We study flight in woods and buildings, where satellite positioning fails, and need our own research quadcopter to carry our sensors.
It will be flown by students and a safety pilot, and often repaired.

1. Twelve aircraft a year, made by our own prototype workshop. It has two people, no moulds, and no dust extraction for cutting carbon fibre.
2. It carries equipment that we own:
   - a spinning lidar, 87 mm across, 60 mm high, 380 g, 24 V, with four M3 holes on a 56 mm circle in its base and four at 36 mm square in its cap;
   - two 28 mm square cameras with M2 holes at 21 mm square;
   - a computer on a 100 × 84 mm board with holes at 90 × 74 mm, 12 V, 60 W.
3. At its own level the lidar sees all round, with no more than 30° lost in all. It also sees the ground around the aircraft. The cameras look 45° to either side of the nose.
4. 0.5 kg of spare payload.
5. 11 minutes of hover on one pack with a fifth left, at 730 W. Our chargers suit 22.2 V packs.
6. Full thrust of at least 1.75 times the weight with payload, for gusts.
7. At most 6 kg without payload, 1.15 m over the turning tips and 500 mm high, to suit our van racks.
8. It survives a level touchdown at 1 m/s, still sliding, and keeps 70 mm clear under the sensors for grass.
9. It flies in drizzle.
10. The safety pilot can stop all motors by a separate radio link. On the bench, the computer and sensors run from a supply that cannot turn a motor.
11. A broken arm is changed within an hour with hand tools.
12. Parts and material cost at most €2,000 an aircraft, without the equipment in item 2.

---

**What the numbers ask for**

A full count of the parts, with a 10 Ah pack, comes to about 5.7 kg, so I size the lift for 6.2 kg with the payload. That is 61 N, or 15.2 N a rotor, and the gust margin then asks for 106 N in all.

The 1.15 m limit bounds the propeller. An 18-inch one (457 mm) would leave at most (1150 − 457)/√2 − 457 = 33 mm between neighbouring tips. A 12-inch one has 0.64 of the disc area of a 15-inch one, so its ideal hover power is a quarter higher. I take 15 × 5 propellers on a 660 mm motor diagonal: 1,041 mm over the tips and 86 mm between neighbours.

Each propeller needs about 0.26 N m at 4,800 rpm for 13 N, and 0.55 N m at 7,000 rpm for 28 N. A 400 rpm/V outrunner gives 0.024 N m an ampere, so full thrust takes about 23 A. The motor is rated at 0.35 N m continuous and drives the propeller directly, without a reducer. I set each 40 A controller to a 24 A limit. Four rotors give 112 N.

**Where the lidar can see**

On the top deck the lidar would fit under 500 mm, but its lenses would stand only some 43 mm above the rotor discs. Along the arms, beams more than about 5° below level would cross the blades before they cleared the tips at 520 mm. So it hangs base upward under the body, with the cameras on a printed bar below its cap. The price is that the legs stand in its view.

The rest stacks above it. The computer stands upright at the nose. The battery lies lengthwise on a higher deck and reaches out at the tail, where it balances the computer and lidar. I expect the centre of mass within about 14 mm of the centre, 4 mm of which come from choosing 10 Ah over 8. A pack on top would take the place of the autopilot and radio. The autopilot sits on the top plate on four silicone dampers, under the radio deck and rain cover.

**Two plates that share the landing**

The body is two plates 30 mm apart with the arms clamped between them. Carbon sheet would be lighter, but we can't cut it here and it costs more, so the plates are routed phenolic laminate: 4 mm below, 3 mm above. The arms, legs and skids are bought carbon tubes, cut to order; arms and legs also come drilled.

The touchdown sizes the legs. I estimate 570 to 750 N a leg, still to be drop-tested. The legs splay 15° for a 323 mm track. The lever from skid to socket mouth is 288 × sin 15° = 75 mm, so a 16 × 1 mm tube would see 750 × 75/166 = 339 MPa. In a forward slide, drag of a third of 750 N could add 250 × 288/166 = 434 MPa across that. Together that is about 550 MPa, and I expect at least 500 from the tube. So the wall is 2 mm, which brings it to 550 × 166/275 = 332 MPa.

At the bottom plate the moment is 750 N × 87 mm = 65 N m. The socket's four screws, in two rows 20 mm apart, hold it with 3.2 kN of pull, but the plate alone would bend. So an aluminium brace stands over each socket and ties it to the top plate. The moment becomes about 1,940 N in the plane of each plate, 33.5 mm apart. Under the brace's three M3 screws that is 1,940/(3 × 3 × 3) = 72 MPa in the top plate. At 2 mm thick it would be 108 MPa. A forward slide adds 250 N × 323 mm = 81 N m across that moment. By the same count a corner screw then sees (65/20 + 81/22)/2 = 3.5 kN, and an M3 of class 8.8 yields at 3.2 kN. The brace's 6 mm web is also thin that way.

Each leg meets its skid in a milled T-fitting with one slit. The skid's bore is the closer fit, so the low screw grips the skid before the leg can prop the slit open.

**Arms that stay true**

Each arm is a 20 × 1 mm tube in two split clamps 39 mm apart. At full thrust the outer clamp takes 28 × 273/39 = 196 N and the inner one 168 N. A hard landing asks more. Motor, propeller and mount, about 0.33 kg, at 2 × 750/5.7 = 263 m/s² press down with some 90 N, or 90 × 230/270 = 77 MPa in the tube. That is still low, so stiffness sets the diameter: a 16 mm tube with the same wall has half the stiffness. A clamp alone would let the motor be set crooked, so a 3 mm dowel at each end enters holes drilled in one jig. The phase wires run inside the tube, with grommets at its cut ends.

I estimate the first bending at 50 to 60 Hz. The rotors turn at 83 to 87 Hz in hover and 117 Hz at full speed, so they pass through it as they run up. That stays open: I have to measure the shake there, and damp the arms if it upsets the autopilot or lidar. A tube of twice the stiffness would only lift it to 71 to 85 Hz, into the hover range.

**Making twelve**

Clamps, sockets, braces, T-fittings and motor mounts are milled from 6061. The eight clamp saddles are one part, and so are the two controller carriers, one turned half round. Trays, cases and holders are printed in nylon, which needs no tooling, with heat-set inserts where screws are undone often. The lidar's adapter is laser-cut aluminium, because it also spreads 20 W of heat. Motors, propellers, controllers, converters and plugs are bought.

**Power and leads**

Peak current is 4 × 24 + 7 = 103 A, through a plug good for 120 A for seconds. A distribution board in a drained tray under the bottom plate feeds the controllers without fuses, since one open feed would drop the aircraft. The converters are fused. The battery leads are twisted to keep their field from the autopilot. The bench plug feeds only the computer's and the lidar's converters, through a diode selector. At 18 V and 90% efficiency they take (60 + 20)/(0.9 × 18) = 4.9 A, two thirds of the 7.5 A fuse on either inlet. That leaves the autopilot and its receiver without bench power.

**Putting it together**

Arms with motors, the tray, the computer and the decks are built up separately. The bottom plate takes saddles, sockets, braces, carriers and tray, and the board is plugged while the frame is open. Battery and sensor decks hang on posts. The arms drop on their dowels, the caps close, and the top plate goes on. Then come the autopilot, radio deck, cover, lidar, cameras and legs. The battery slides in from the tail between two cheeks and is strapped. Propellers go on last.

To change an arm, four screws free the radio deck, 22 the top plate and four the arm, and the leads in the way are unplugged.

**Check against the brief**

- Volume and workshop: open on hours. Nothing needs a mould or carbon cut here, but 30 milled pieces an aircraft make 360 a year, and I have yet to work out two people's hours for them.
- Equipment: met, on its own holes.
- Lidar view: met at lens level. The legs hide about 7° and 9° (one carries an antenna), and two camera leads 3 to 4° each, some 23° in all. Ground view is to be tested, since skids and cameras shadow part of it. The cameras' 45° is met.
- Payload: partly missed; the lift is there, but nothing holds the load. Behind the lidar its cable is in the way, and a hook 100 mm behind the centre would pull the centre of mass 0.5 × 100/6.2 = 8 mm further towards the tail. I have to work out a place nearer the nose and clear of the lidar's window, since only 30 − 23 = 7° of view is left to lose. For that I need the load's shape.
- Endurance: met at 730 W, 22.2 V × 10 Ah × 0.8/730 W = 14.6 minutes at 13 N a rotor or 5.3 kg. At full weight it isn't shown yet: I estimate 14.6 × (5.3/6.2)^1.5 = 11.5 minutes at 6.2 kg with payload. An 8 Ah pack would be 0.3 kg lighter, but would give only about 10 minutes with payload. The 10 Ah pack is about 50 × 10/8 = 62 mm high, which makes the battery posts and legs 12 mm longer. It leaves only about 5% in hand on time, mass (5.7 kg) and thrust (1.8), so these and the balance must be measured.
- Thrust: expected on a full pack, 112/61 = 1.8 at 6.2 kg, but to be measured; on a nearly empty one, to be tested.
- Mass: about 5.7 kg as drawn, too near the 6 kg limit to call met until it is weighed with all its leads.
- Size: met, 1,041 mm over the tips and 458 mm high.
- Touchdown: not met yet, since by my sums a forward slide overloads the sockets' corner screws; the rest is to be tested. In such a slide the leg tubes see 332 MPa of the 500 I count on, or about 440 if their stiffness and the heavy pack add a third to the load, which the drop test must show sockets and plates to bear too. Before that, the socket needs stronger screws or a wider pattern, and the brace a second web across the first. The cross bolt's holes, 10 mm inside the socket on the fibres that drag loads most, need a sum of their own.
- Ground clearance: met, 90 mm under the camera bar and about 80 mm under the lowest camera lead.
- Drizzle: to be tested. The cover shelters the radio and autopilot. The speed controllers hang outside it and need sealing, which isn't drawn yet. The computer's fan inlet faces forward and would take in rain, so its case is printed with a hood that opens downward. That opening, 62 × 19 mm, has about the area of the inlet's slots, but the computer's cooling must be tested under it.
- Motor cut: missed. It has its own radio but acts through the autopilot, so it would fail with a hung autopilot. The receiver needs its own 5 V feed and a gate that cuts the controllers' signals past the autopilot. I have to work out what the gate does when its feed or the receiver fails, since a false cut drops the aircraft, and how its leads reach four controllers. Then a hung autopilot is the case to try.
- Bench supply: met. It runs the computer, cameras and lidar, and can't turn a motor, since the selector lets no current back to the distribution board.
- Arm change: to be tested; 30 screws are the weak point.
- Cost: not costed; a priced parts list has to be set against the €2,000. Phenolic plates, stock tubes, repeated parts and untooled prints serve it.

The model below doesn't have the payload's mount or the motor cut's gate and feed yet. I'm holding its release until both are in, the speed controllers are sealed, and the leg sockets' screws and braces are put right.

design.py (build123d, millimetres) builds the pieces and their assembly, and ends with product, the parts list, where each made piece names the folder of its shop programs. Its other words: bodies: what moves as one, the first standing still; joins: how the copies of a body hold; joints: a tree, each at 0 in the pose drawn; cables: drawn only; order: each copy with the way it comes from, and how far; show: about six seconds of the product at work; in_place: wound, tied or threaded where it sits; yearly: how many are made in a year; spec: the ratings, loads, sizes and flows of such a product; drives: what moves each axis; tools: tool points with their payload; balances: it walks, flies, swims or balances. Part 1 of 3:

FILE: design.py
import math

from build123d import *


ON = (Align.CENTER, Align.CENTER, Align.MIN)
UNDER = (Align.CENTER, Align.CENTER, Align.MAX)
M3, M3_CLEAR, INSERT_D, INSERT_H = 3, 3.4, 4, 4
LEAD_IN = 0.3
SPLIT = 0.4  # gap that the screws of a split clamp draw on
GRIP = 0.02  # by which a plug is tight in its socket


def four(x, y, about=(0, 0)):
    """The corners of a rectangle of holes."""
    return [(about[0] + i * x, about[1] + j * y) for j in (-1, 1) for i in (-1, 1)]


def both(points):
    """Points of the +x side with their mirror images."""
    return [*points, *((-x, y) for x, y in reversed(points))]


def turned(x, y, angle):
    c, s = math.cos(math.radians(angle)), math.sin(math.radians(angle))
    return x * c - y * s, x * s + y * c


# Levels
PLATE, TOP_PLATE, BOTTOM_PLATE, BATTERY_DECK = 2, 3, 4, 3  # the last three take the landing loads; 2 would do in carbon
ARM_Z, PLATE_GAP = 352, 30
FLOOR_Z, TOP_Z = ARM_Z - PLATE_GAP / 2, ARM_Z + PLATE_GAP / 2
BOTTOM_Z, ROOF_Z = FLOOR_Z - BOTTOM_PLATE, TOP_Z + TOP_PLATE
DECK_POST, BATTERY_POST, SENSOR_POST, LIDAR_POST = 47, 92, 27, 14
DECK_Z = ROOF_Z + DECK_POST
BATTERY_DECK_Z = BOTTOM_Z - BATTERY_POST - BATTERY_DECK
SENSOR_DECK_Z = BATTERY_DECK_Z - SENSOR_POST - PLATE
ADAPTER = 3
LIDAR_Z = SENSOR_DECK_Z - LIDAR_POST - ADAPTER

# Arms, in the order front left, rear left, rear right, front right
ARM_ANGLES = (-45, 45, 135, 225)
BLADE_ANGLES = (-58, -11, -58, 71)
HANDS = (-1, 1, -1, 1)  # 1 turns anticlockwise from above
MOTOR_R = 330
ARM_D, TUBE_WALL = 20, 1  # the tubes come ground to h9
SLEEVE_D, SLEEVE_WAIST, SLEEVE_END = 31, 27.5, 160
SLEEVE_STEP_D, SLEEVE_BORE, ARM_START = 26, ARM_D + 0.3, 48
PIN_D, PIN_L, PIN_HOLE, MOUNT_PIN = 3, 8, 3.05, -15  # a dowel at each end of the tube sets the motor upright and at its radius
PIN_SEAT = PIN_D - 0.02  # reamed under size, so that every m6 dowel is a press fit
BUNG_LIP, BUNG_L = 1, 5
CLAMP_AT, CLAMP_W, CLAMP_T, CLAMP_BOLT = (57, 96), 37, 8, 15
CAP_W, CAP_EAR_H, CAP_BOLT, CAP_SINK, COUNTERBORE_D = 48, 6, 21, 6, 6
HALF_H = PLATE_GAP / 2 - SPLIT / 2
SLEEVE_SHOULDER = CLAMP_AT[1] + CLAMP_T / 2
SLEEVE_OUTSIDE = [(SLEEVE_STEP_D / 2, SLEEVE_SHOULDER), (SLEEVE_STEP_D / 2, 103), (SLEEVE_D / 2 - 1, 103), (SLEEVE_D / 2, 104), (SLEEVE_D / 2, 128), (SLEEVE_WAIST / 2, 133),
                  (SLEEVE_WAIST / 2, 148), (SLEEVE_D / 2, 153), (SLEEVE_D / 2, SLEEVE_END - 2), (SLEEVE_D / 2 - 2, SLEEVE_END)]
WRINKLES, WRINKLE_TILT, WRINKLE_R = (137, 140.5, 144), 18, 1.1

# Motor mount
MOUNT_L, MOUNT_W, MOUNT_CORNER = 44, 33, 3
MOUNT_WAIST, MOUNT_SCALLOP_R, MOUNT_END_DIP = 25, 22, 1.5
MOUNT_SCREWS = four(17.5, 13)
WINDOW_W, WINDOW_R, WINDOW_TOP, WINDOW_CAP = 14, 2, 4, 7
HEAD_RELIEF_R, HEAD_RELIEF_H = 3.5, 4
MOTOR_CIRCLE, MOUNT_FLOOR, CLIP_ROOM_D, CLIP_ROOM_H = 25, 3.5, 13, 3.5
MOTOR_SCREWS = [turned(MOTOR_CIRCLE / 2, 0, a) for a in ARM_ANGLES]
ARM_LENGTH = MOTOR_R + MOUNT_L / 2 - MOUNT_END_DIP - ARM_START

# Outrunner, bought complete and balanced; heights count from its mounting face
MOTOR_D, BASE_D, BASE_FOOT_D, BASE_CONE, BASE_H = 60, 59, 42, 7, 8.5
RING_Z, RING_TOP, SHOULDER_D, BELL_TOP, BELL_EDGE, HUB_D, HUB_TOP = 9.5, 30, 55.5, 37.5, 2, 18, 43
SHAFT_D, SHAFT_END, CLIP_D, PILOT_D, PILOT_TOP, STEM_TOP, STEM_SHOULDER_D, MOTOR_THREAD = 6, -2, 11, 4, 49, 30, 23, 5.5
STATOR_D, STATOR_BORE, STATOR_Z, STATOR_H, TEETH, COIL_END = 52, 20, 15, 10, 12, 4
POLES, AIR_GAP, RING_BORE, MAGNET_W, MAGNET_H, BELL_FLOOR = 14, 0.4, 57, 9, 12, 33
VENTS, SPOKE_W, VENT_CORNER, BASE_VENT, BELL_VENT = 6, 5, 2.2, (17, 26.5), (12, 23.5)
OUTLET_Z, OUTLET_R, OUTLET_D, OUTLET_DEPTH, LOOM_D, LOOM_WALL = 4, 27, 7.6, 8, 6, 0.45  # the phase wires leave the base in a sleeve
LOOP_R = (PLATE_GAP / 2 + OUTLET_Z) / 2
BASE_OUTSIDE = [(BASE_FOOT_D / 2, 0), (BASE_D / 2, BASE_CONE), (BASE_D / 2, BASE_H), (STEM_SHOULDER_D / 2, BASE_H), (STEM_SHOULDER_D / 2, STATOR_Z),
                (STATOR_BORE / 2, STATOR_Z), (STATOR_BORE / 2, STEM_TOP)]
BELL_OUTSIDE = [(MOTOR_D / 2 - LEAD_IN, RING_Z), (MOTOR_D / 2, RING_Z + LEAD_IN), (MOTOR_D / 2, RING_TOP - 1), (MOTOR_D / 2 - 1, RING_TOP), (SHOULDER_D / 2, RING_TOP + 1),
                (SHOULDER_D / 2, BELL_TOP - BELL_EDGE), (SHOULDER_D / 2 - BELL_EDGE, BELL_TOP), (HUB_D / 2, BELL_TOP), (HUB_D / 2, HUB_TOP),
                (PILOT_D / 2 - 0.02, HUB_TOP), (PILOT_D / 2 - 0.02, PILOT_TOP - LEAD_IN), (PILOT_D / 2 - 0.02 - LEAD_IN, PILOT_TOP)]
BELL_INSIDE = [(CLIP_D / 2, SHAFT_END), (CLIP_D / 2, -0.05), (SHAFT_D / 2, -0.05), (SHAFT_D / 2, STEM_TOP), (CLIP_D / 2, STEM_TOP), (CLIP_D / 2, BELL_FLOOR),
               (STATOR_D / 2, BELL_FLOOR), (STATOR_D / 2, RING_TOP - 2), (RING_BORE / 2, RING_TOP - 2), (RING_BORE / 2, RING_Z)]

# Propeller 15 x 5: radius, chord, thickness, blade angle, sweep. Its hub has the usual 4 mm pilot and two M3 at 12 mm.
BLADE = [(7, 13, 4, 0, 0), (22, 17, 3.8, 12, 0), (42, 30, 3.4, 21, -1), (66, 37, 3, 17, -2), (95, 36, 2.6, 12, -2), (125, 30, 2.2, 9, -1.5), (155, 22, 1.8, 7.5, -1),
         (178, 14, 1.4, 6.5, -1.5), (190.5, 5, 1, 6, -3)]
PROP_HUB_D, PROP_HUB_H, PROP_WASHER_D, PROP_WASHER_H = 20, 4.5, 19, 2
PROP_SCREWS = [(-6, 0), (6, 0)]

# Landing gear; heights along a leg count from the bottom plate
LEG_X, LEG_SPLAY, LEG_D, LEG_WALL, LEG_LENGTH = 75, 15, 16, 2, 312
SKID_D, SKID_LENGTH, FOAM_D, FOAM_LENGTH, FOAM_PITCH = 10, 354, 20, 148, 16
END_CAP_D, END_CAP_H, END_CAP_FLOOR = 13, 12, 3
TEE_BAR_D, TEE_BAR_L, TEE_D, TEE_H, TEE_FLOOR, TEE_SLIT = 14, 40, 20, 34, 16, 1.6
TEE_PLAY = 0.1  # round the leg only; the skid's bore is 10 H7 on the h9 tube, so the slit closes on the skid first
TEE_EAR_Y, TEE_EAR_Z, TEE_EAR_D, TEE_EAR_R, TEE_PINCH_Z = 12.5, 23, 8, 2.7, 8.3
TEE_HUB_L, TEE_WAIST, TEE_LEDGE, TEE_COVE_Z, TEE_COVE_R, TEE_BLEND_R = 28, 21, 7.5, 11.5, 3.2, 4.2
TEE_SCREWS = [(-TEE_EAR_Y, TEE_EAR_Z), (TEE_EAR_Y, TEE_EAR_Z), (0, TEE_PINCH_Z)]
LEG_RUN = (BOTTOM_Z - FOAM_D / 2) / math.cos(math.radians(LEG_SPLAY))
LEG_TOP = LEG_RUN - TEE_FLOOR - LEG_LENGTH
SOCKET_FLANGE, SOCKET_FLANGE_R, SOCKET_FLANGE_H, SOCKET_BOSS, SOCKET_CORNER, SOCKET_H = (30, 32), 3, 13, 20, 6, 46
SOCKET_BORE, SOCKET_SCREWS, SOCKET_THREAD, CROSS_BOLT, CROSS_HOLE = LEG_D + 0.1, four(10, 11), 7, 36, 3.2
BRACE_FOOT, BRACE_WEB, BRACE_ROOT_R, BRACE_SCREWS, BRACE_THREAD = 6, 6, 2, [(-10, 0), (0, 0), (10, 0)], 9
ANTENNA_D, ANTENNA_TOP, ANTENNA_L, ANTENNA_PLUG = 15, 78, 210, 14
ANTENNA_X = (LEG_D + ANTENNA_D) / 2
ANTENNA_TIES, LEG_TIES, TIE_W, TIE_T = (93, 252), (119, 269), 3.6, 1
ARM_TIE_R, LIDAR_CABLE_D = 222, 7

# Plates and decks; outlines are the +x half
OUTLINE_R, WINDOW_CORNER, BOTTOM_CORNER = 4, 4, 8
BOTTOM_OUTLINE = [(46, -76), (57, -87), (90, -54), (90, 54), (46, 98), (46, 198)]
TOP_OUTLINE = [(40, -76), (54, -90), (90, -54), (76, -40), (76, -24), (91, -10), (91, 10), (76, 24), (76, 40), (90, 54), (54, 90), (40, 76)]
DECK_SIZE, DECK_POSTS = 120, four(53, 53)
COVER_SCREWS, COVER_NUT, COVER_NUT_SHANK, KNURL, HEAD_CLEAR = four(54, 30), (5.6, 1.5), (4.2, 1.5), 0.09, 7
BATTERY_DECK_OUTLINE = [(57, -62), (57, 24), (47, 50), (47, 118), (41, 126), (41, 160)]
SENSOR_DECK_OUTLINE = [(59, -129), (59, 21)]
SENSOR_POSTS = both([(50, -56), (50, 14)])
TAIL_POSTS = both([(40, 110)])
POST_D, POST_AF, POST_THREAD, STUD_L, STUD_NECK, LIDAR_POST_D = 5, 5.5, 8, 8, (2.3, 1.5), 8
CABLE_SLOT = (0, -53, 24, 12)

# Battery
BATTERY, BATTERY_Y, BATTERY_EDGE = (64, 165, 62), 85, 4
PAD, PAD_SIZE, PAD_Y = 2, (58, 150), 80
BATTERY_Z = BATTERY_DECK_Z + BATTERY_DECK + PAD
STRAP_AT, STRAP_W, STRAP_T = (42, 140), 20, 1.5
STOP_Y, STOP_WALL, STOP_H, STOP_PAD, STOP_SCREWS = BATTERY_Y - BATTERY[1] / 2 - PAD, 3, 32, (54, 22), both([(41, 22)])
GUIDE_END, GUIDE_H, GUIDE_PLAY, GUIDE_FLARE = 28, 12, 0.5, (2, 8)

# Power board and its tray
BOARD, BOARD_CORNER, BOARD_Z, BOARD_SCREWS = (50, 68, 1.6), 3, 316, four(21, 30)
BOARD_BATTERY, BATTERY_WIRE_HOLE = [(7, 27), (-7, 27)], 4.4  # plus, minus
BOARD_ESC, XT30_PITCH = [(19, -10), (19, 10)], 5  # repeated at half a turn
BOARD_AUX, BOARD_AUX_Y, AUX_PITCH, BOARD_SENSE = (-10.5, 10.5), -20, 3.96, (0, -9)  # power selector and 5 V converter
XT30_TOP, SENSE_TOP, AUX_MOUTH = 11.7, 8.7, (-35, 7)  # mouths of the board's sockets, from its underside
TRAY, TRAY_WALL, TRAY_Z, TRAY_SCREWS = (56, 74), 2, 310, four(33, 20)
DRAINS, DRAIN_D = four(23, 21), 5
BOARD_WINDOW, GROMMET_L, GROMMET_T, GROMMET_LIP = (0, 7, 46, 54), 28, 0.8, 3
MAIN_LEAD_D, LEAD_TIE_AT, LEAD_TIE = 5.5, (3, 143), (11.4, BOTTOM_PLATE + 5.6)  # a tie takes the pull off the soldered ends

# Speed controllers on their carriers
CARRIER_X, CARRIER_T, CARRIER_L, CARRIER_Z, FOOT_T = 95, 2, 116, (306, 344), 3
CARRIER_SCREWS = [(82, -28), (82, 28)]
ESC, SPREADER, ESC_AT = (7, 40, 26), (1.5, 26, 20), [(-34, 328), (17, 319)]

# Computer
CASE, CASE_FRONT, CASE_WALL, CASE_CORNER, LID_T = (122, 53, 108), -131, 2, 6, 2
CASE_Z = SENSOR_DECK_Z + PLATE + CASE[2] / 2
CASE_BACK = CASE_FRONT + CASE[1]
CASE_SIDE = CASE[0] / 2 - CASE_WALL - 0.5
FAN_AT, FAN_HUB_D, FAN_RINGS = (-20, -3), 28, (16, 21.5, 27)
HOOD, HOOD_DEPTH = 66, 19  # outer width and height, and the room in front of the fan inlet
FINS, FIN_PITCH, FIN_T, FIN_OUT = 13, 5, 1.6, 11
LID_SCREWS, COMPUTER_SCREWS, COMPUTER, COMPUTER_LIFT = four(55, 48), four(45, 37), (100, 84, 1.6), 11
COMPUTER_BACK = CASE_BACK - COMPUTER_LIFT
CASE_SCREWS, LUG_SCREWS, BOSS_D = both([(44, -118), (20, -98)]), both([(31, -69)]), 8
STICK, STICK_Y, STICK_Z, USB_A = (56, 16, 11), -119, (14, -11), (12, 4.5)  # USB type A
GUARD_OUTLINE = [(-107, -53), (-93, -53), (-82, -34), (-80, 22), (-93, 53), (-106, 53), (-107, 42), (-129, 52), (-129, 36), (-107, 28), (-130, 23), (-130, -20), (-105, -20)]
GUARD_T, GUARD_SCREWS = 2.5, [(-100, 47), (-100, -47)]
COAX_AT, BENCH_AT, CAMERA_PORTS = (-94, -9), (20, 39), [(-115, -38), (-100, -38)]
SMA_D, SMA_OUT, SMA_THREAD = 6.35, 11.5, 5  # SMA socket, 1/4-36
ETHERNET_AT, ETHERNET_JACK, SYNC_AT = (34, 24), (16, 13.5, 16.5), (-125, -38)  # RJ45
BENCH_SLOT, BENCH_LEAD_D, BENCH_PITCH, BENCH_EXIT = (12, 7), 3.4, 4.4, (-14, 46.5)
SWITCH_AT, SWITCH_D, PANEL_Y, PANEL_W, PANEL_T = (19, 355), 12, -75, 76, 2.5

# Converters, autopilot and radios
CONVERTER, CONVERTER_AT, CONVERTER_FEET, CONVERTER_LIFT = (36, 56, 18), (38, -21), (14, 24), 5
REGULATOR, REGULATOR_AT = (22, 40, 12), (39, -28)
SELECTOR, SELECTOR_AT, FUSE, FUSE_AT = (22, 40, 12), (-39, -28), ((10.9, 0.8, 7.5), (10.9, 3.8, 8.8)), (0, 10)  # mini blade fuse
AUTOPILOT, AUTOPILOT_EAR, DAMPERS = (44, 84, 13), (36, 24, 38), four(29, 31)
DAMPER_D, DAMPER_H, DAMPER_WALL, DAMPER_NECK, DAMPER_BORE, DAMPER_LIP = 14, 11, 0.7, 6.5, 4.5, (9, 1.2)
AUTOPILOT_Z = ROOF_Z + DAMPER_H + TOP_PLATE
SIDE_PORTS, END_PORT = 12, 6
BRIDGE_W, BRIDGE_H, BRIDGE_L, BRIDGE_SCREWS = 18, 21, 60, [(0, -38), (0, 38)]
RADIO = (18, 56, 11)
USB_WAY = (10, 16)
STUB_D, STUB_TIP = 8, -103
RADIO_Z = DECK_Z + PLATE + BRIDGE_H
INTERFACE, INTERFACE_Y = (75, 50, 25), 173
INTERFACE_SCREWS = four(30, 18, (0, INTERFACE_Y - 2))
INTERFACE_JACK = (20, 12)  # RJ45
RECEIVER, RECEIVER_AT, HOLDER_WALL, HOLDER_T = (16, 32, 44), (59, 163, 286), 2, 4

# Rain cover: height, x0, x1, y0, y1 and the depth of its folds
COVER_ROWS = [(-2, -50, 47, -57, 58, 0), (5, -33, 42, -59, 57, 1), (12, -22, 36, -61, 56, 2.5), (20, -17, 30, -64, 56, 3), (28, -16, 26, -68, 56, 2.5), (35, -13, 21, -71, 55, 1.2),
              (39, -3, 12, -70, 52, 0)]
COVER_FOLDS = (0, -1, 1, -1, 0.8, -0.5, 0.3, 0, -0.8, 0.6, 0)
COVER_WALL = 1.2
COVER_SKIRTS = {1: [(-47, 0), (-45, -16), (-34, -26), (-12, -20), (14, -8), (24, 0)], -1: [(-36, 0), (-10, -6), (17, -15), (36, -9), (48, 0)]}

# Lidar, hung base upward, and the cameras under it
LIDAR_Y, LIDAR_D, LIDAR_BODY_D, LIDAR_FINS, LIDAR_WINDOW_D = -50, 87, 79, 28, (77, 75)
LIDAR_BASE_H, LIDAR_WINDOW_H, LIDAR_CAP_H, LIDAR_CAP_D = 25, 28, 7, 76
LIDAR_H = LIDAR_BASE_H + LIDAR_WINDOW_H + LIDAR_CAP_H
LIDAR_PLUG_Z, LIDAR_PLUG_END, LIDAR_LANDS = -11, 102, [(-121, 62), (72, 36)]  # start and sweep of the faces without fins
LIDAR_SCREWS, LIDAR_CAP_SCREWS, LIDAR_SPINDLE = [turned(28, 0, a) for a in (0, 90, 180, 270)], four(18, 18), 8
ADAPTER_D, ADAPTER_HOLE, EAR_W, EARS = 84, 36, 14, four(36, 36)
CAMERA_AT, CAMERA_YAW, CAMERA_DROP = (50, -8), 45, 21  # middle of its back, from the lidar's cap
CAMERA, CAMERA_SCREWS, LENS_D, LENS_L = (28, 28, 14), four(10.5, 10.5), 15, 17  # M12 x 0.5 lens
CUP_H, CUP_WALL, BAR_H, BAR_T, WING_W, WING_T = 27, 2.5, 42, 3, 32, 6

# Plugs in sockets: width, thickness and length of the nose and of the body
USB_C, RJ45 = ((8.3, 2.5, 6.5), (12, 6.5, 18)), ((11.7, 8, 13), (13, 10, 18))
MR30, MR30_PITCH, JST_GH = ((11, 3.6, 5), (13.3, 5.3, 7)), 3.5, ((7.5, 3.2, 3.5), (9, 4.2, 3))
XT30_BODY, JST_VH_BODY, JST_XH_BODY = (10.2, 5.2, 7), (7.9, 6.5, 6), (9.8, 4.8, 3)

# Plugs that hang on their leads: place of the lead's end and the way the plug points
XT90, XT90_PITCH, XT120, XT120_PITCH, PLUG_CAP, PLUG_NOSE, SOCKET_BODY = (21, 10.5, 36), 11, (25, 13, 36), 13, 7, 14, 14
BENCH_PLUG = Plane((8, -168, 294), x_dir=(0.5, -0.87, 0), z_dir=(-0.5, -0.2, -0.85))
ALARM, PLUG_LEAN, PLUG_TIE_AT = (20, 13, 50), 12, Plane((59, 198, 208), x_dir=(0.6, -0.8, 0), z_dir=(0, 0, -1))  # the alarm is tied across the battery's socket
MAIN_PLUG = Plane(PLUG_TIE_AT.location * Pos(-XT120[0] / 2, 0, 0) * Rot(-PLUG_LEAN, 0, 0) * Pos(0, 0, -XT120[2] - SOCKET_BODY / 2))
ALARM_AT = Plane(PLUG_TIE_AT.location * Pos(ALARM[0] / 2, 0, 0) * Rot(PLUG_LEAN, 0, 0) * Pos(0, 0, -ALARM[2] / 2))

CLAMP_SCREWS = [turned(r, side * CLAMP_BOLT, a) for a in ARM_ANGLES for r in CLAMP_AT for side in (-1, 1)]
CAP_SCREWS = [turned(r, side * CAP_BOLT, a) for a in ARM_ANGLES for r in CLAMP_AT for side in (-1, 1)]
LEG_SCREWS = [turned(LEG_X + x, y, a) for a in (0, 180) for x, y in SOCKET_SCREWS]
BRACE_TOPS = [turned(LEG_X + x, y, a) for a in (0, 180) for x, y in BRACE_SCREWS]
FOOT_SCREWS = [turned(x, y, a) for a in (0, 180) for x, y in CARRIER_SCREWS]
CONVERTER_SCREWS = [p for at in both([CONVERTER_AT]) for p in four(*CONVERTER_FEET, at)]
LIDAR_POSTS = [(x, y + LIDAR_Y) for x, y in EARS]


# ---------------------------------------------------------------- plates and posts
def plate(outline, windows, holes, thickness=PLATE, corner=WINDOW_CORNER, bores=()):
    """A routed plate with screw holes; a window is x, y, width, length, and bores are further holes, a diameter and its places."""
    with BuildPart() as part:
        with BuildSketch() as flat:
            Polygon(*both(outline), align=None)
            fillet(flat.vertices(), OUTLINE_R)
            for x, y, w, l in windows:
                with Locations((x, y)):
                    RectangleRounded(w, l, min(corner, min(w, l) / 2 - 0.3), mode=Mode.SUBTRACT)
            for d, places in ((M3_CLEAR, holes), *bores):
                if places:
                    with Locations(*places):
                        Circle(d / 2, mode=Mode.SUBTRACT)
        extrude(amount=thickness)
    return part.part


def make_bottom_plate():
    windows = [BOARD_WINDOW, CABLE_SLOT, (0, 75, 36, 30), (0, 118, 52, 32), (0, INTERFACE_Y - 2, 40, 30)]
    windows += [(LEAD_TIE_AT[0] + side * (LEAD_TIE[0] / 2 + 2), LEAD_TIE_AT[1], 4, 8) for side in (-1, 1)]
    return plate(BOTTOM_OUTLINE, windows, CLAMP_SCREWS + SENSOR_POSTS + TAIL_POSTS + LEG_SCREWS + FOOT_SCREWS + TRAY_SCREWS + LUG_SCREWS + INTERFACE_SCREWS, BOTTOM_PLATE, BOTTOM_CORNER)


def make_top_plate():
    windows = [(0, 0, 30, 50), CABLE_SLOT, (0, 57, 36, 20)]
    key_holes = CLAMP_SCREWS + TRAY_SCREWS + LUG_SCREWS
    return plate(TOP_OUTLINE, windows, CAP_SCREWS + BRACE_TOPS + DECK_POSTS + key_holes, TOP_PLATE, bores=[(DAMPER_NECK, DAMPERS)])


def make_autopilot_plate():
    """Floats on four dampers, and adds to the mass that they carry"""
    half_w, half_l, (reach, inner, outer) = AUTOPILOT[0] / 2, AUTOPILOT[1] / 2, AUTOPILOT_EAR
    ear = [(half_w, inner - 6), (reach, inner), (reach, outer), (half_w, half_l)]
    return plate([*((x, -y) for x, y in reversed(ear)), *ear], [], [], TOP_PLATE, bores=[(DAMPER_NECK, DAMPERS)])


def make_top_deck():
    half = DECK_SIZE / 2
    return plate([(half, -half), (half, half)], [(-30, 0, 36, 84), (30, 0, 36, 84), (0, 0, *USB_WAY)], DECK_POSTS + BRIDGE_SCREWS, corner=2, bores=[(COVER_NUT_SHANK[0], COVER_SCREWS)])


def make_battery_deck():
    slots = [(side * (BATTERY[0] / 2 + STRAP_T), y, 4, STRAP_W + 4) for y in STRAP_AT for side in (-1, 1)]
    return plate(BATTERY_DECK_OUTLINE, [(0, -34, 54, 44), (0, 88, 36, 56), (0, 140, 36, 20), *slots], SENSOR_POSTS + TAIL_POSTS + STOP_SCREWS, BATTERY_DECK)


def make_sensor_deck():
    return plate(SENSOR_DECK_OUTLINE, [(0, -28, 28, 76)], SENSOR_POSTS + LIDAR_POSTS + CASE_SCREWS + CONVERTER_SCREWS)


def post(length, d=None):
    """A post tapped at both ends: round, or hexagonal if it has no diameter."""
    with BuildPart() as part:
        with BuildSketch():
            Circle(d / 2) if d else RegularPolygon(POST_AF / 2, 6, major_radius=False)
        extrude(amount=length)
        with Locations(Pos(0, 0, length), Rot(180, 0, 0)):
            Hole(M3 / 2, POST_THREAD)
    return part.part


def make_deck_post():
    return post(DECK_POST, POST_D)


def make_battery_post():
    return post(BATTERY_POST)


def make_lidar_post():
    return post(LIDAR_POST, LIDAR_POST_D)


def make_sensor_post():
    """Its stud passes through the battery deck into the post above."""
    neck_d, neck_l = STUD_NECK
    with BuildPart() as part:
        with BuildSketch():
            RegularPolygon(POST_AF / 2, 6, major_radius=False)
        extrude(amount=SENSOR_POST)
        with Locations((0, 0, SENSOR_POST)):
            Cylinder(neck_d / 2, neck_l, align=ON)
        with Locations((0, 0, SENSOR_POST + neck_l)):
            Cylinder(M3 / 2, STUD_L - neck_l, align=ON)
        chamfer(part.edges().sort_by(Axis.Z)[-1], LEAD_IN)
        with Locations(Rot(180, 0, 0)):
            Hole(M3 / 2, POST_THREAD)
    return part.part


def pad(size):
    with BuildPart() as part:
        with BuildSketch():
            RectangleRounded(*size, 5)
        extrude(amount=PAD)
    return part.part


def make_battery_pad():
    return pad(PAD_SIZE)


def make_stop_pad():
    return pad(STOP_PAD)


def make_battery_stop():
    """The pack slides in between two flared cheeks until it seats on the padded wall, which sets the trim"""
    inner, front, (flare, run) = BATTERY[0] / 2 + GUIDE_PLAY, STOP_Y - STOP_WALL, GUIDE_FLARE
    outer = inner + STOP_WALL
    with BuildPart() as part:
        with BuildSketch(Plane.YZ):
            Polygon((front, 0), (GUIDE_END, 0), (GUIDE_END, GUIDE_H), (STOP_Y + PAD, STOP_H), (front, STOP_H), align=None)
        extrude(amount=outer, both=True)
        with BuildSketch():
            with Locations((0, STOP_SCREWS[0][1])):
                SlotCenterToCenter(2 * STOP_SCREWS[0][0], BOSS_D + 2)
        extrude(amount=FOOT_T)
        with BuildSketch():
            Polygon(*both([(inner, STOP_Y), (inner, GUIDE_END - run), (inner + flare, GUIDE_END)]), align=None)
        extrude(amount=STOP_H, mode=Mode.SUBTRACT)
        with Locations(*STOP_SCREWS):
            Hole(M3_CLEAR / 2)
    return part.part


def make_lidar_adapter():
    with BuildPart() as part:
        with BuildSketch() as flat:
            Circle(ADAPTER_D / 2)
            for angle in (45, -45):
                SlotCenterToCenter(2 * math.hypot(*EARS[0]), EAR_W, rotation=angle)
            fillet([v for v in flat.vertices() if abs(math.hypot(v.X, v.Y) - ADAPTER_D / 2) < 0.01 and abs(v.Y) > 1], 4)
            Circle(ADAPTER_HOLE / 2, mode=Mode.SUBTRACT)
            with Locations(*EARS, *LIDAR_SCREWS):
                Circle(M3_CLEAR / 2, mode=Mode.SUBTRACT)
        extrude(amount=ADAPTER)
    return part.part


# ---------------------------------------------------------------- arms
def section(points):
    """The half section of a turned piece, from its radii and heights."""
    with BuildSketch(Plane.XZ) as half:
        Polygon(*points, align=None)
    return half.sketch


def tube(d, length, wall=TUBE_WALL):
    with BuildPart() as part:
        with BuildSketch():
            Circle(d / 2)
            Circle(d / 2 - wall, mode=Mode.SUBTRACT)
        extrude(amount=length)
    return part.part


def make_arm_tube():
    """Runs in one length from the inner clamp to the motor. Both dowel holes are drilled in one jig, below at the root and above at the mount."""
    with BuildPart() as part:
        add(tube(ARM_D, ARM_LENGTH))
        for side, at in ((1, CLAMP_AT[0]), (-1, MOTOR_R + MOUNT_PIN)):
            with Locations(Plane((side * ARM_D / 2, 0, at - ARM_START), z_dir=(side, 0, 0))):
                Hole(PIN_HOLE / 2, 2 * TUBE_WALL)
    return part.part


def make_arm_grommet():
    """Holds the phase wires clear of the tube's cut end; the tube's end is at z = 0."""
    bore, plug = LOOM_D / 2 - 0.05, ARM_D / 2 - TUBE_WALL + 0.1
    with BuildPart() as part:
        revolve(section([(bore + 0.6, BUNG_LIP), (ARM_D / 2 - 0.2, BUNG_LIP), (ARM_D / 2 - 0.2, 0), (plug, 0), (plug, 1 - BUNG_L), (plug - 0.6, -BUNG_L), (plug - 1.5, -BUNG_L),
                         (plug - 1.5, -1), (bore, -1), (bore, BUNG_LIP - 0.6)]), Axis.Z)
    return part.part


def make_lead_sleeve():
    """Round the phase wires, from inside the motor's base to inside the arm; the arm's axis is x."""
    top = 2 * LOOP_R
    with BuildPart() as part:
        with BuildLine(Plane.XZ) as loop:
            Line((MOUNT_L / 2 - 2 * BUNG_L, 0), (OUTLET_R, 0))
            CenterArc((OUTLET_R, LOOP_R), LOOP_R, -90, 180)
            Line((OUTLET_R, top), (OUTLET_R - OUTLET_DEPTH, top))
        with BuildSketch(Plane.YZ.offset(MOUNT_L / 2 - 2 * BUNG_L)):
            Circle(LOOM_D / 2)
            Circle(LOOM_D / 2 - LOOM_WALL, mode=Mode.SUBTRACT)
        sweep(path=loop.wire())
    return part.part


def clamp_profile(ears):
    """Half a clamp about the arm's axis, which is z. The cap has ears that carry the top plate."""
    low, high = SPLIT / 2, PLATE_GAP / 2
    corners = [(CLAMP_W / 2, low), (CLAMP_W / 2, high - CAP_EAR_H), (CAP_W / 2, high - CAP_EAR_H), (CAP_W / 2, high)] if ears else [(CLAMP_W / 2, low), (CLAMP_W / 2, high)]
    with BuildSketch() as profile:
        Polygon(*both(corners), align=None)
        if ears:
            fillet([v for v in profile.vertices() if abs(abs(v.X) - CLAMP_W / 2) < 0.01 and v.Y > 1], 3.2)
        Circle(ARM_D / 2, mode=Mode.SUBTRACT)
    return profile.sketch


def make_clamp_saddle():
    with BuildPart() as part:
        extrude(clamp_profile(False), amount=CLAMP_T / 2, both=True)
        with Locations(Plane.ZX.offset(PLATE_GAP / 2)), GridLocations(0, 2 * CLAMP_BOLT, 1, 2):
            Hole(M3 / 2)
        with Locations(Plane.ZX.offset(PLATE_GAP / 2)):
            Hole(PIN_SEAT / 2)
    return part.part


def make_clamp_cap():
    top = Plane.ZX.offset(PLATE_GAP / 2)
    with BuildPart() as part:
        extrude(clamp_profile(True), amount=CLAMP_T / 2, both=True)
        with Locations(top), GridLocations(0, 2 * CLAMP_BOLT, 1, 2):
            CounterBoreHole(M3_CLEAR / 2, COUNTERBORE_D / 2, CAP_SINK)
        with Locations(top), GridLocations(0, 2 * CAP_BOLT, 1, 2):
            Hole(M3 / 2)
    return part.part


def make_root_sleeve():
    """A light collar, bonded on the tube against the outer clamp; it guards the tube where the plates end."""
    inside = [(SLEEVE_BORE / 2 + 0.5, SLEEVE_END), (SLEEVE_BORE / 2, SLEEVE_END - 0.5), (SLEEVE_BORE / 2, SLEEVE_SHOULDER + 0.5), (SLEEVE_BORE / 2 + 0.5, SLEEVE_SHOULDER)]
    with BuildPart() as part:
        revolve(section(SLEEVE_OUTSIDE + inside), Axis.Z)
        with Locations(*[(0, 0, z) for z in WRINKLES]):
            Torus(SLEEVE_WAIST / 2 + WRINKLE_R / 2, WRINKLE_R, rotation=(0, WRINKLE_TILT, 45), mode=Mode.SUBTRACT)
    return part.part


def mount_outline():
    with BuildSketch() as outline:
        RectangleRounded(MOUNT_L, MOUNT_W, MOUNT_CORNER)
        with GridLocations(0, MOUNT_WAIST + 2 * MOUNT_SCALLOP_R, 1, 2):
            Circle(MOUNT_SCALLOP_R, mode=Mode.SUBTRACT)
        with GridLocations(MOUNT_L - 2 * MOUNT_END_DIP + 2 * MOUNT_SCALLOP_R, 0, 2, 1):
            Circle(MOUNT_SCALLOP_R, mode=Mode.SUBTRACT)
    return outline.sketch


def mount_half(window, hole):
    """Half a motor mount above the arm's axis, which is x."""
    with BuildPart() as part:
        extrude(Pos(0, 0, SPLIT / 2) * mount_outline(), amount=HALF_H)
        Cylinder(ARM_D / 2, MOUNT_L + 2, rotation=(0, 90, 0), mode=Mode.SUBTRACT)
        with BuildSketch(Plane.XZ):
            RectangleRounded(WINDOW_W, 2 * window, WINDOW_R)
        extrude(amount=MOUNT_W, both=True, mode=Mode.SUBTRACT)
        with Locations(*MOUNT_SCREWS):
            Hole(hole / 2)
    return part.part


def make_mount_top():
    with BuildPart() as part:
        add(mount_half(WINDOW_TOP, M3))
        with Locations(*MOTOR_SCREWS):
            Cylinder(COUNTERBORE_D / 2, PLATE_GAP / 2 - MOUNT_FLOOR, align=ON, mode=Mode.SUBTRACT)
            Hole(M3_CLEAR / 2)
        with Locations((0, 0, PLATE_GAP / 2)):
            Hole(CLIP_ROOM_D / 2, CLIP_ROOM_H)
        with Locations((MOUNT_PIN, 0, PLATE_GAP / 2)):
            Hole(PIN_SEAT / 2)
    return part.part


def make_mount_cap():
    with BuildPart() as part:
        add(mount_half(WINDOW_CAP, M3_CLEAR))
        with BuildSketch(Plane.XY.offset(PLATE_GAP / 2)):
            for x, y in MOUNT_SCREWS:
                with Locations((x + math.copysign(HEAD_RELIEF_R, x), y + math.copysign(HEAD_RELIEF_R, y))):
                    RectangleRounded(4 * HEAD_RELIEF_R, 4 * HEAD_RELIEF_R, HEAD_RELIEF_R)
        extrude(amount=-HEAD_RELIEF_H, mode=Mode.SUBTRACT)
    return part.part


# ---------------------------------------------------------------- motor and propeller
def vents(inner, outer):
    """Cooling windows between spokes; one spoke lies on +x."""
    with BuildSketch() as windows:
        Circle(outer)
        Circle(inner, mode=Mode.SUBTRACT)
        with PolarLocations(outer / 2, VENTS):
            Rectangle(outer + 2, SPOKE_W, mode=Mode.SUBTRACT)
        fillet(windows.vertices(), VENT_CORNER)
    return windows.sketch


def make_motor_base():
    outlet = Plane((OUTLET_R, 0, OUTLET_Z), z_dir=(1, 0, 0))
    with BuildPart() as part:
        revolve(section([(0, 0), *BASE_OUTSIDE, (0, STEM_TOP)]), Axis.Z)
        Hole(SHAFT_D / 2 + 0.02)
        extrude(vents(*BASE_VENT), amount=BASE_H, mode=Mode.SUBTRACT)
        with Locations(outlet):
            Cylinder(OUTLET_D / 2, OUTLET_DEPTH + 3, align=UNDER)
            Cylinder(LOOM_D / 2, 2 * OUTLET_DEPTH, mode=Mode.SUBTRACT)
        with Locations(*MOTOR_SCREWS):
            Cylinder(M3 / 2, MOTOR_THREAD, align=ON, mode=Mode.SUBTRACT)
    return part.part


def make_motor_bell():
    """The turning part: bell, steel ring with fourteen magnets, and the shaft with its clip."""
    with BuildPart() as part:
        revolve(section([(0, SHAFT_END), *BELL_INSIDE, *BELL_OUTSIDE, (0, PILOT_TOP)]), Axis.Z)
        extrude(vents(*BELL_VENT), amount=HUB_TOP, mode=Mode.SUBTRACT)
        with BuildSketch(Plane.XY.offset(STATOR_Z + STATOR_H / 2)):
            with PolarLocations(STATOR_D / 2 + AIR_GAP, POLES):
                Rectangle(2.5, MAGNET_W, align=(Align.MIN, Align.CENTER))
        extrude(amount=MAGNET_H / 2, both=True)
        with Locations(*[(x, y, HUB_TOP) for x, y in PROP_SCREWS]):
            Hole(M3 / 2, HUB_TOP - BELL_FLOOR - 2)
    return part.part


def make_stator():
    """Laminations with twelve wound teeth."""
    with BuildPart() as part:
        with BuildSketch():
            Circle(STATOR_D / 2)
            Circle(STATOR_D / 2 - 1.5, mode=Mode.SUBTRACT)
            with PolarLocations(STATOR_D / 2, TEETH, start_angle=180 / TEETH):
                Rectangle(5, 2, mode=Mode.SUBTRACT)
            with PolarLocations(19, TEETH):
                Rectangle(13, 4)
            Circle(13.5)
            Circle(STATOR_BORE / 2, mode=Mode.SUBTRACT)
        extrude(amount=STATOR_H)
        with BuildSketch(*[Rot(0, 0, k * 360 / TEETH) * Plane.YZ.offset(14.5).location for k in range(TEETH)]):
            with Locations((0, STATOR_H / 2)):
                RectangleRounded(7.4, STATOR_H + 2 * COIL_END, 3)
        extrude(amount=9.3)
    return part.part


def blade_section(hand, radius, chord, thick, angle, sweep):
    """A cambered aerofoil, with its thick edge leading."""
    stations = ((-0.5, 0), (-0.25, 0.3), (0.1, 0.5), (0.38, 0.36), (0.5, 0))
    camber = 0.03 * chord * (radius > PROP_HUB_D)
    with BuildSketch(Plane.YZ.offset(radius)) as face:
        with BuildLine():
            for side in (1, -1):
                points = [turned(u * chord, side * v * thick + camber * (1 - 4 * u * u), angle) for u, v in stations]
                add(Edge.make_spline([(hand * (y + sweep), z + PROP_HUB_H / 2, 0) for y, z in points], parameters=list(range(len(points)))))
        make_face()
    return face.sketch


def make_propeller(hand):
    with BuildPart() as part:
        add(loft([blade_section(hand, *row) for row in BLADE]), rotation=(0, 0, 180))
        Cylinder(PROP_HUB_D / 2, PROP_HUB_H, align=ON)
        Hole(PILOT_D / 2)
        with Locations(*PROP_SCREWS):
            Hole(3.2 / 2)
    return part.part


def make_propeller_washer():
    with BuildPart() as part:
        Cylinder(PROP_WASHER_D / 2, PROP_WASHER_H, align=ON)
        Hole((PILOT_D + 0.2) / 2)
        with Locations(*PROP_SCREWS):
            Hole(M3_CLEAR / 2)
    return part.part


# ---------------------------------------------------------------- landing gear
def make_leg_socket():
    """The leg's axis is z, and the face that lies on the bottom plate is slanted."""
    with BuildPart() as part:
        with BuildSketch(Plane.XY.offset(-SOCKET_FLANGE_H)):
            RectangleRounded(*SOCKET_FLANGE, SOCKET_FLANGE_R)
        extrude(amount=SOCKET_FLANGE_H + 6)
        with BuildSketch(Plane.XY.offset(-SOCKET_FLANGE_H)):
            RectangleRounded(SOCKET_BOSS, SOCKET_BOSS, SOCKET_CORNER)
        extrude(amount=SOCKET_FLANGE_H - SOCKET_H)
        seat = Plane(Rot(0, LEG_SPLAY, 0))
        split(bisect_by=seat, keep=Keep.BOTTOM)
        with Locations(seat), Locations(*SOCKET_SCREWS):
            Hole(M3 / 2, SOCKET_THREAD)
        with Locations(Pos(0, 0, -SOCKET_H) * Rot(180, 0, 0)):
            CounterSinkHole(SOCKET_BORE / 2, SOCKET_BORE / 2 + 0.5, SOCKET_H - LEG_TOP, 90)
        with Locations((0, 0, -CROSS_BOLT)):
            Cylinder(CROSS_HOLE / 2, SOCKET_BOSS, rotation=(90, 0, 0), mode=Mode.SUBTRACT)
    return part.part


def make_leg_brace():
    """Stands over a leg socket between the centre plates, so that these take the leg's moment in their own planes"""
    with BuildPart() as part:
        with BuildSketch():
            RectangleRounded(*SOCKET_FLANGE, SOCKET_FLANGE_R)
        extrude(amount=BRACE_FOOT)
        Box(SOCKET_FLANGE[0], BRACE_WEB, PLATE_GAP, align=ON)
        fillet([e for e in part.edges().filter_by(Axis.X).group_by(Axis.Z)[1] if abs(e.center().Y) < BRACE_WEB], BRACE_ROOT_R)
        with Locations(*SOCKET_SCREWS):
            Hole(M3_CLEAR / 2)
        with Locations(*[(x, y, PLATE_GAP) for x, y in BRACE_SCREWS]):
            Hole(M3 / 2, BRACE_THREAD)
    return part.part


def make_leg_tube():
    with BuildPart() as part:
        add(tube(LEG_D, LEG_LENGTH, LEG_WALL))
        with Locations((0, 0, LEG_LENGTH + LEG_TOP - CROSS_BOLT)):
            Cylinder(CROSS_HOLE / 2, LEG_D + 2, rotation=(90, 0, 0), mode=Mode.SUBTRACT)
    return part.part


def make_skid_tube():
    return tube(SKID_D, SKID_LENGTH)


def tee_side():
    """Bar, waist and ears, seen across the skid."""
    end, waist, ear = TEE_BAR_L / 2, TEE_WAIST / 2, TEE_EAR_Y + TEE_EAR_D / 2
    low, high = TEE_EAR_Z - TEE_EAR_D / 2, TEE_EAR_Z + TEE_EAR_D / 2
    with BuildSketch() as side:
        Polygon(*both([(end, -TEE_LEDGE), (end, TEE_LEDGE), (waist, TEE_LEDGE), (waist, low), (ear, low), (ear, high), (waist, high), (waist, TEE_H)]), align=None)
        fillet([v for v in side.vertices() if abs(abs(v.X) - waist) < 0.01 and v.Y < TEE_H - 1], TEE_COVE_R)
        fillet([v for v in side.vertices() if abs(abs(v.X) - ear) < 0.01], TEE_EAR_R)
    return side.sketch


def tee_plan():
    """Socket and ears, seen along the leg."""
    with BuildSketch() as plan:
        Circle(TEE_D / 2)
        Rectangle(TEE_BAR_D, TEE_BAR_L)
        fillet([v for v in plan.vertices() if abs(v.Y) > 1 and abs(v.Y) < TEE_D / 2], TEE_BLEND_R)
    return plan.sketch


def make_tee():
    """One slit runs down the socket into the skid's bore. The low screw pinches the skid, and then the two upper ones pinch the leg, each at 0.9 N m over its nut's drag."""
    half, ear_top = TEE_BAR_D / 2, TEE_EAR_Z + TEE_EAR_D / 2
    with BuildPart() as part:
        with Locations((0, 0, -half)):
            Cylinder(TEE_D / 2, TEE_H + half, align=ON)
        extrude(Pos(0, 0, -half) * tee_plan(), amount=ear_top + half)
        # the hub, which widens into the socket by a cove
        with BuildSketch(Plane.XZ):
            Circle(half)
            Rectangle(TEE_BAR_D, TEE_COVE_Z, align=(Align.CENTER, Align.MIN))
            with Locations((0, TEE_COVE_Z)):
                Rectangle(TEE_BAR_D + 2 * TEE_COVE_R, TEE_H, align=(Align.CENTER, Align.MIN))
                with GridLocations(TEE_BAR_D + 2 * TEE_COVE_R, 0, 2, 1):
                    Circle(TEE_COVE_R, mode=Mode.SUBTRACT)
        extrude(amount=TEE_BAR_L, both=True, mode=Mode.INTERSECT)
        extrude(Plane.YZ * tee_side(), amount=TEE_D, both=True, mode=Mode.INTERSECT)
        # round ends of the bar
        with Locations(*[Rot(turn, 0, 0) * Pos(0, 0, TEE_HUB_L / 2) for turn in (90, -90)]):
            Box(TEE_D, TEE_D, TEE_BAR_L, align=ON, mode=Mode.SUBTRACT)
            Cylinder(half, (TEE_BAR_L - TEE_HUB_L) / 2, align=ON)
        with Locations((0, 0, TEE_H)):
            CounterSinkHole((LEG_D + TEE_PLAY) / 2, LEG_D / 2 + 0.5, TEE_H - TEE_FLOOR, 90)
        with Locations(*[Rot(turn, 0, 0) * Pos(0, 0, TEE_BAR_L / 2) for turn in (90, -90)]):
            CounterSinkHole(SKID_D / 2, SKID_D / 2 + 0.5, TEE_BAR_L / 2, 90)
        with Locations(*[(0, y, z) for y, z in TEE_SCREWS]):
            Cylinder(M3_CLEAR / 2, TEE_D, rotation=(0, 90, 0), mode=Mode.SUBTRACT)
        Box(TEE_SLIT, TEE_BAR_L, TEE_H, align=ON, mode=Mode.SUBTRACT)
    return part.part


def make_skid_foam():
    with BuildPart() as part:
        Cylinder(FOAM_D / 2, FOAM_LENGTH, align=ON)
        fillet(part.edges().filter_by(GeomType.CIRCLE), 3)
        with BuildSketch(Plane.XZ):
            with Locations((FOAM_D / 2 + 0.6, FOAM_LENGTH / 2)), GridLocations(0, FOAM_PITCH, 1, 8):
                Circle(1.4)
        revolve(axis=Axis.Z, mode=Mode.SUBTRACT)
        Hole(SKID_D / 2 - 0.15)
    return part.part


def make_end_cap():
    with BuildPart() as part:
        Cylinder(END_CAP_D / 2, END_CAP_H, align=ON)
        fillet(part.edges().sort_by(Axis.Z)[-1], 3)
        Cylinder(SKID_D / 2 - 0.1, END_CAP_H - END_CAP_FLOOR, align=ON, mode=Mode.SUBTRACT)
    return part.part


def make_leg_antenna():
    with BuildPart() as part:
        Cylinder(ANTENNA_D / 2, ANTENNA_L, align=UNDER)
        fillet(part.edges().filter_by(GeomType.CIRCLE), 2)
    return part.part


def make_antenna_plug():
    """SMA connector."""
    with BuildPart() as part:
        with BuildSketch():
            RegularPolygon(4, 6, major_radius=False)
        extrude(amount=8)
        Cylinder(3, ANTENNA_PLUG, align=ON)
    return part.part


def make_coax_plug():
    """SMA connector with its coupling nut."""
    with BuildPart() as part:
        add(make_antenna_plug())
        Cylinder(SMA_D / 2, SMA_THREAD + 1, align=ON, mode=Mode.SUBTRACT)
    return part.part


def make_tie(*circles):
    """A cable tie drawn round circles (x, diameter); its head is on +x."""
    with BuildPart() as part:
        for grow, mode in ((TIE_T, Mode.ADD), (0, Mode.SUBTRACT)):
            with BuildSketch():
                (x0, d0), (x1, d1) = circles[0], circles[-1]
                for x, d in circles:
                    with Locations((x, 0)):
                        Circle(d / 2 + grow)
                if x1 > x0:
                    lean = (d0 - d1) / 2 / (x1 - x0)
                    side = [(x + (d / 2 + grow) * lean, (d / 2 + grow) * math.sqrt(1 - lean ** 2)) for x, d in circles]
                    Polygon(*[(x, -y) for x, y in side], *reversed(side), align=None)
                if grow:
                    with Locations((x1 + d1 / 2 + 2.5, 0)):
                        RectangleRounded(5, 6, 1)
            extrude(amount=TIE_W / 2, both=True, mode=mode)
    return part.part


# ---------------------------------------------------------------- power
def block(size, corner, edge=0):
    """A cased unit standing on z = 0."""
    with BuildPart() as part:
        with BuildSketch():
            RectangleRounded(size[0], size[1], corner)
        extrude(amount=size[2])
        if edge:
            chamfer(part.edges().group_by(Axis.Z)[-1], edge)
    return part.part


def keyed(width, thick):
    """The section of a plug that fits one way only."""
    with BuildSketch() as outline:
        Rectangle(width, thick)
        chamfer(outline.vertices().group_by(Axis.X)[0], thick / 4)
    return outline.sketch


def nose(kind, tight=0):
    """What a plug puts into its socket, whose mouth is at z = 0."""
    width, thick, depth = kind[0]
    with BuildPart() as part:
        with BuildSketch():
            SlotOverall(width + tight, thick + tight) if kind == USB_C else add(keyed(width + tight, thick + tight))
        extrude(amount=-depth)
    return part.part


def make_plug(kind):
    with BuildPart() as part:
        add(block(kind[1], 1, 0.5))
        add(nose(kind, GRIP))
    return part.part

def make_board_plug(body):
    """What stands out of a socket of the power board."""
    with BuildPart() as part:
        extrude(keyed(*body[:2]), amount=body[2])
    return part.part


def make_selector():
    """Feeds the computer's and the lidar's converters from the power board or the bench plug, whichever is higher, and lets no current back into either"""
    with BuildPart() as part:
        add(block(SELECTOR, 2, 1))
        with Locations((*FUSE_AT, SELECTOR[2])):
            add(nose(FUSE), mode=Mode.SUBTRACT)
    return part.part


def make_power_board():
    with BuildPart() as part:
        add(block(BOARD, BOARD_CORNER))
        with Locations(*BOARD_SCREWS):
            Hole(3.2 / 2)
        with Locations(*BOARD_BATTERY):
            Hole(BATTERY_WIRE_HOLE / 2)
    return part.part


def make_board_tray():
    """Insulates the power board from the battery. The converters' leads leave by the front, and rain runs out there and by four drains."""
    height, seat = BOTTOM_Z - TRAY_Z, BOARD_Z - TRAY_Z
    with BuildPart() as part:
        add(block((*TRAY, height), 4))
        with BuildSketch(Plane.XY.offset(height)):
            with Locations((0, TRAY_SCREWS[0][1]), (0, TRAY_SCREWS[-1][1])):
                SlotCenterToCenter(2 * TRAY_SCREWS[-1][0], BOSS_D + 1)
        extrude(amount=-8)
        with BuildSketch(Plane.XY.offset(TRAY_WALL)):
            RectangleRounded(TRAY[0] - 2 * TRAY_WALL, TRAY[1] - 2 * TRAY_WALL, 2)
        extrude(amount=height, mode=Mode.SUBTRACT)
        with Locations(*BOARD_SCREWS):
            Cylinder(BOSS_D / 2 - 0.25, seat, align=ON)
        with Locations(*[(x, y, seat) for x, y in BOARD_SCREWS], *[(x, y, height) for x, y in TRAY_SCREWS]):
            Cylinder(INSERT_D / 2, INSERT_H + 4, align=UNDER, mode=Mode.SUBTRACT)
        with Locations((0, -TRAY[1] / 2, TRAY_WALL)):
            Box(34, 3 * TRAY_WALL, height, align=ON, mode=Mode.SUBTRACT)
        with Locations(*DRAINS):
            Cylinder(DRAIN_D / 2, TRAY_WALL, align=ON, mode=Mode.SUBTRACT)
        with Locations((0, TRAY[1] / 2, height)):
            Box(GROMMET_L + 2, 3 * TRAY_WALL, 2, align=UNDER, mode=Mode.SUBTRACT)
        with Locations((0, 0, seat + 8)), GridLocations(0, 7, 1, 4):
            Box(TRAY[0] + 2, 3, 12, mode=Mode.SUBTRACT)
    return part.part


def make_grommet():
    """Edging that keeps the battery's leads off the bottom plate; the plate's edge is at y = 0."""
    with BuildPart() as part:
        with BuildSketch(Plane.YZ):
            with Locations(((GROMMET_LIP - GROMMET_T) / 2, BOTTOM_PLATE / 2)):
                RectangleRounded(GROMMET_LIP + GROMMET_T, BOTTOM_PLATE + 2 * GROMMET_T, 0.6)
            Rectangle(GROMMET_LIP, BOTTOM_PLATE, align=Align.MIN, mode=Mode.SUBTRACT)
        extrude(amount=GROMMET_L / 2, both=True)
    return part.part


def make_esc_carrier():
    """Stands on the bottom plate by two feet and hangs down outside the leg socket."""
    low, high = (z - FLOOR_Z for z in CARRIER_Z)
    with BuildPart() as part:
        with BuildSketch(Plane.YZ.offset(CARRIER_X)):
            with Locations((0, (low + high) / 2)):
                RectangleRounded(CARRIER_L, high - low, 5)
            with Locations((48, (low + high) / 2)):
                RectangleRounded(10, 22, 3, mode=Mode.SUBTRACT)
        extrude(amount=CARRIER_T)
        for x, y in CARRIER_SCREWS:
            with Locations((x - 6, y, 0)):
                Box(CARRIER_X - x + 6, 16, FOOT_T, align=(Align.MIN, Align.CENTER, Align.MIN))
            with BuildSketch(Plane.XZ.offset(-y)):
                Polygon((x + 5, FOOT_T), (CARRIER_X, FOOT_T), (CARRIER_X, high), align=None)
            extrude(amount=8, both=True)
        with Locations(*CARRIER_SCREWS):
            Hole(M3_CLEAR / 2)
    return part.part


def phase_socket():
    return Pos(ESC[0] / 2, 0, ESC[2] / 2) * Rot(0, 0, 90)


def make_esc():
    with BuildPart() as part:
        Box(*ESC, align=(Align.MIN, Align.CENTER, Align.CENTER))
        fillet(part.edges().filter_by(Axis.Y), 0.8)
        with Locations(phase_socket()):
            add(nose(MR30), mode=Mode.SUBTRACT)
    return part.part


def make_esc_spreader():
    with BuildPart() as part:
        with BuildSketch(Plane.YZ.offset(ESC[0])):
            RectangleRounded(*SPREADER[1:], 1.5)
        extrude(amount=SPREADER[0])
        with Locations((ESC[0] + SPREADER[0], 0, 0)), GridLocations(0, 4, 1, 5):
            Box(1, 1, SPREADER[2], mode=Mode.SUBTRACT)
    return part.part


def make_converter():
    w, l, h = CONVERTER
    with BuildPart() as part:
        with Locations((0, 0, CONVERTER_LIFT)):
            add(block(CONVERTER, 2))
        with Locations((0, 0, CONVERTER_LIFT + h)), GridLocations(5, 0, 6, 1):
            Box(2.5, l - 16, 6, align=UNDER, mode=Mode.SUBTRACT)
        with Locations(*four(*CONVERTER_FEET)):
            Cylinder(3, CONVERTER_LIFT, align=ON)
            Cylinder(M3 / 2, 7, align=ON, mode=Mode.SUBTRACT)
    return part.part


def make_battery():
    with BuildPart() as part:
        Box(*BATTERY, align=ON)
        fillet(part.edges(), BATTERY_EDGE)
    return part.part


def make_strap():
    """Round the battery and through two slots of its deck, with the buckle on +x."""
    w, h = BATTERY[0], BATTERY[2] + PAD + BATTERY_DECK
    with BuildPart() as part:
        with BuildSketch(Plane.XZ):
            with Locations((0, h / 2)):
                RectangleRounded(w + 2 * STRAP_T, h + 2 * STRAP_T, STRAP_T + 0.4)
                RectangleRounded(w, h, 0.4, mode=Mode.SUBTRACT)
        extrude(amount=STRAP_W / 2, both=True)
        with BuildSketch(Plane.YZ.offset(w / 2 + STRAP_T)):
            with Locations((0, h - 6)):
                RectangleRounded(STRAP_W + 5, 12, 3)
                RectangleRounded(STRAP_W - 1, 6, 1, mode=Mode.SUBTRACT)
        extrude(amount=2.5)
    return part.part


def make_power_plug(size):
    """An XT plug: cap, body and the shroud round its pins."""
    width, thick, length = size
    with BuildPart() as part:
        extrude(keyed(width, thick), amount=length)
        extrude(keyed(width + 1.6, thick + 1.6), amount=PLUG_CAP)
        extrude(Pos(0, 0, length) * keyed(width - 2, thick - 2), amount=-PLUG_NOSE, mode=Mode.SUBTRACT)
    return part.part


def make_battery_socket():
    width, thick, _ = XT120
    with BuildPart() as part:
        extrude(keyed(width, thick), amount=SOCKET_BODY)
        extrude(keyed(width - 2 + GRIP, thick - 2 + GRIP), amount=-PLUG_NOSE)
    return part.part


def make_bench_grommet():
    """Grips the bench plug's two leads in the front of the computer's case."""
    with BuildPart() as part:
        for grow, depth in ((3, 1.5), (0.2, -CASE_WALL - 2)):
            with BuildSketch():
                SlotOverall(BENCH_SLOT[0] + grow, BENCH_SLOT[1] + grow, rotation=90)
            extrude(amount=depth)
        with GridLocations(0, BENCH_PITCH, 1, 2):
            Hole(BENCH_LEAD_D / 2)
    return part.part


def band_tie(length, width):
    """A cable tie drawn round a flat bundle; its head is on -y."""
    with BuildPart() as part:
        with BuildSketch():
            RectangleRounded(length + 2 * TIE_T, width + 2 * TIE_T, TIE_T)
            Rectangle(length, width, mode=Mode.SUBTRACT)
            with Locations((length / 2 - 4, -width / 2 - 3)):
                RectangleRounded(6, 5, 1)
        extrude(amount=TIE_W / 2, both=True)
    return part.part


def make_plug_tie():
    """Round the battery's socket and the cell alarm."""
    lean = math.radians(PLUG_LEAN)
    return band_tie(XT120[0] + ALARM[0], XT120[1] / math.cos(lean) + TIE_W * math.tan(lean))
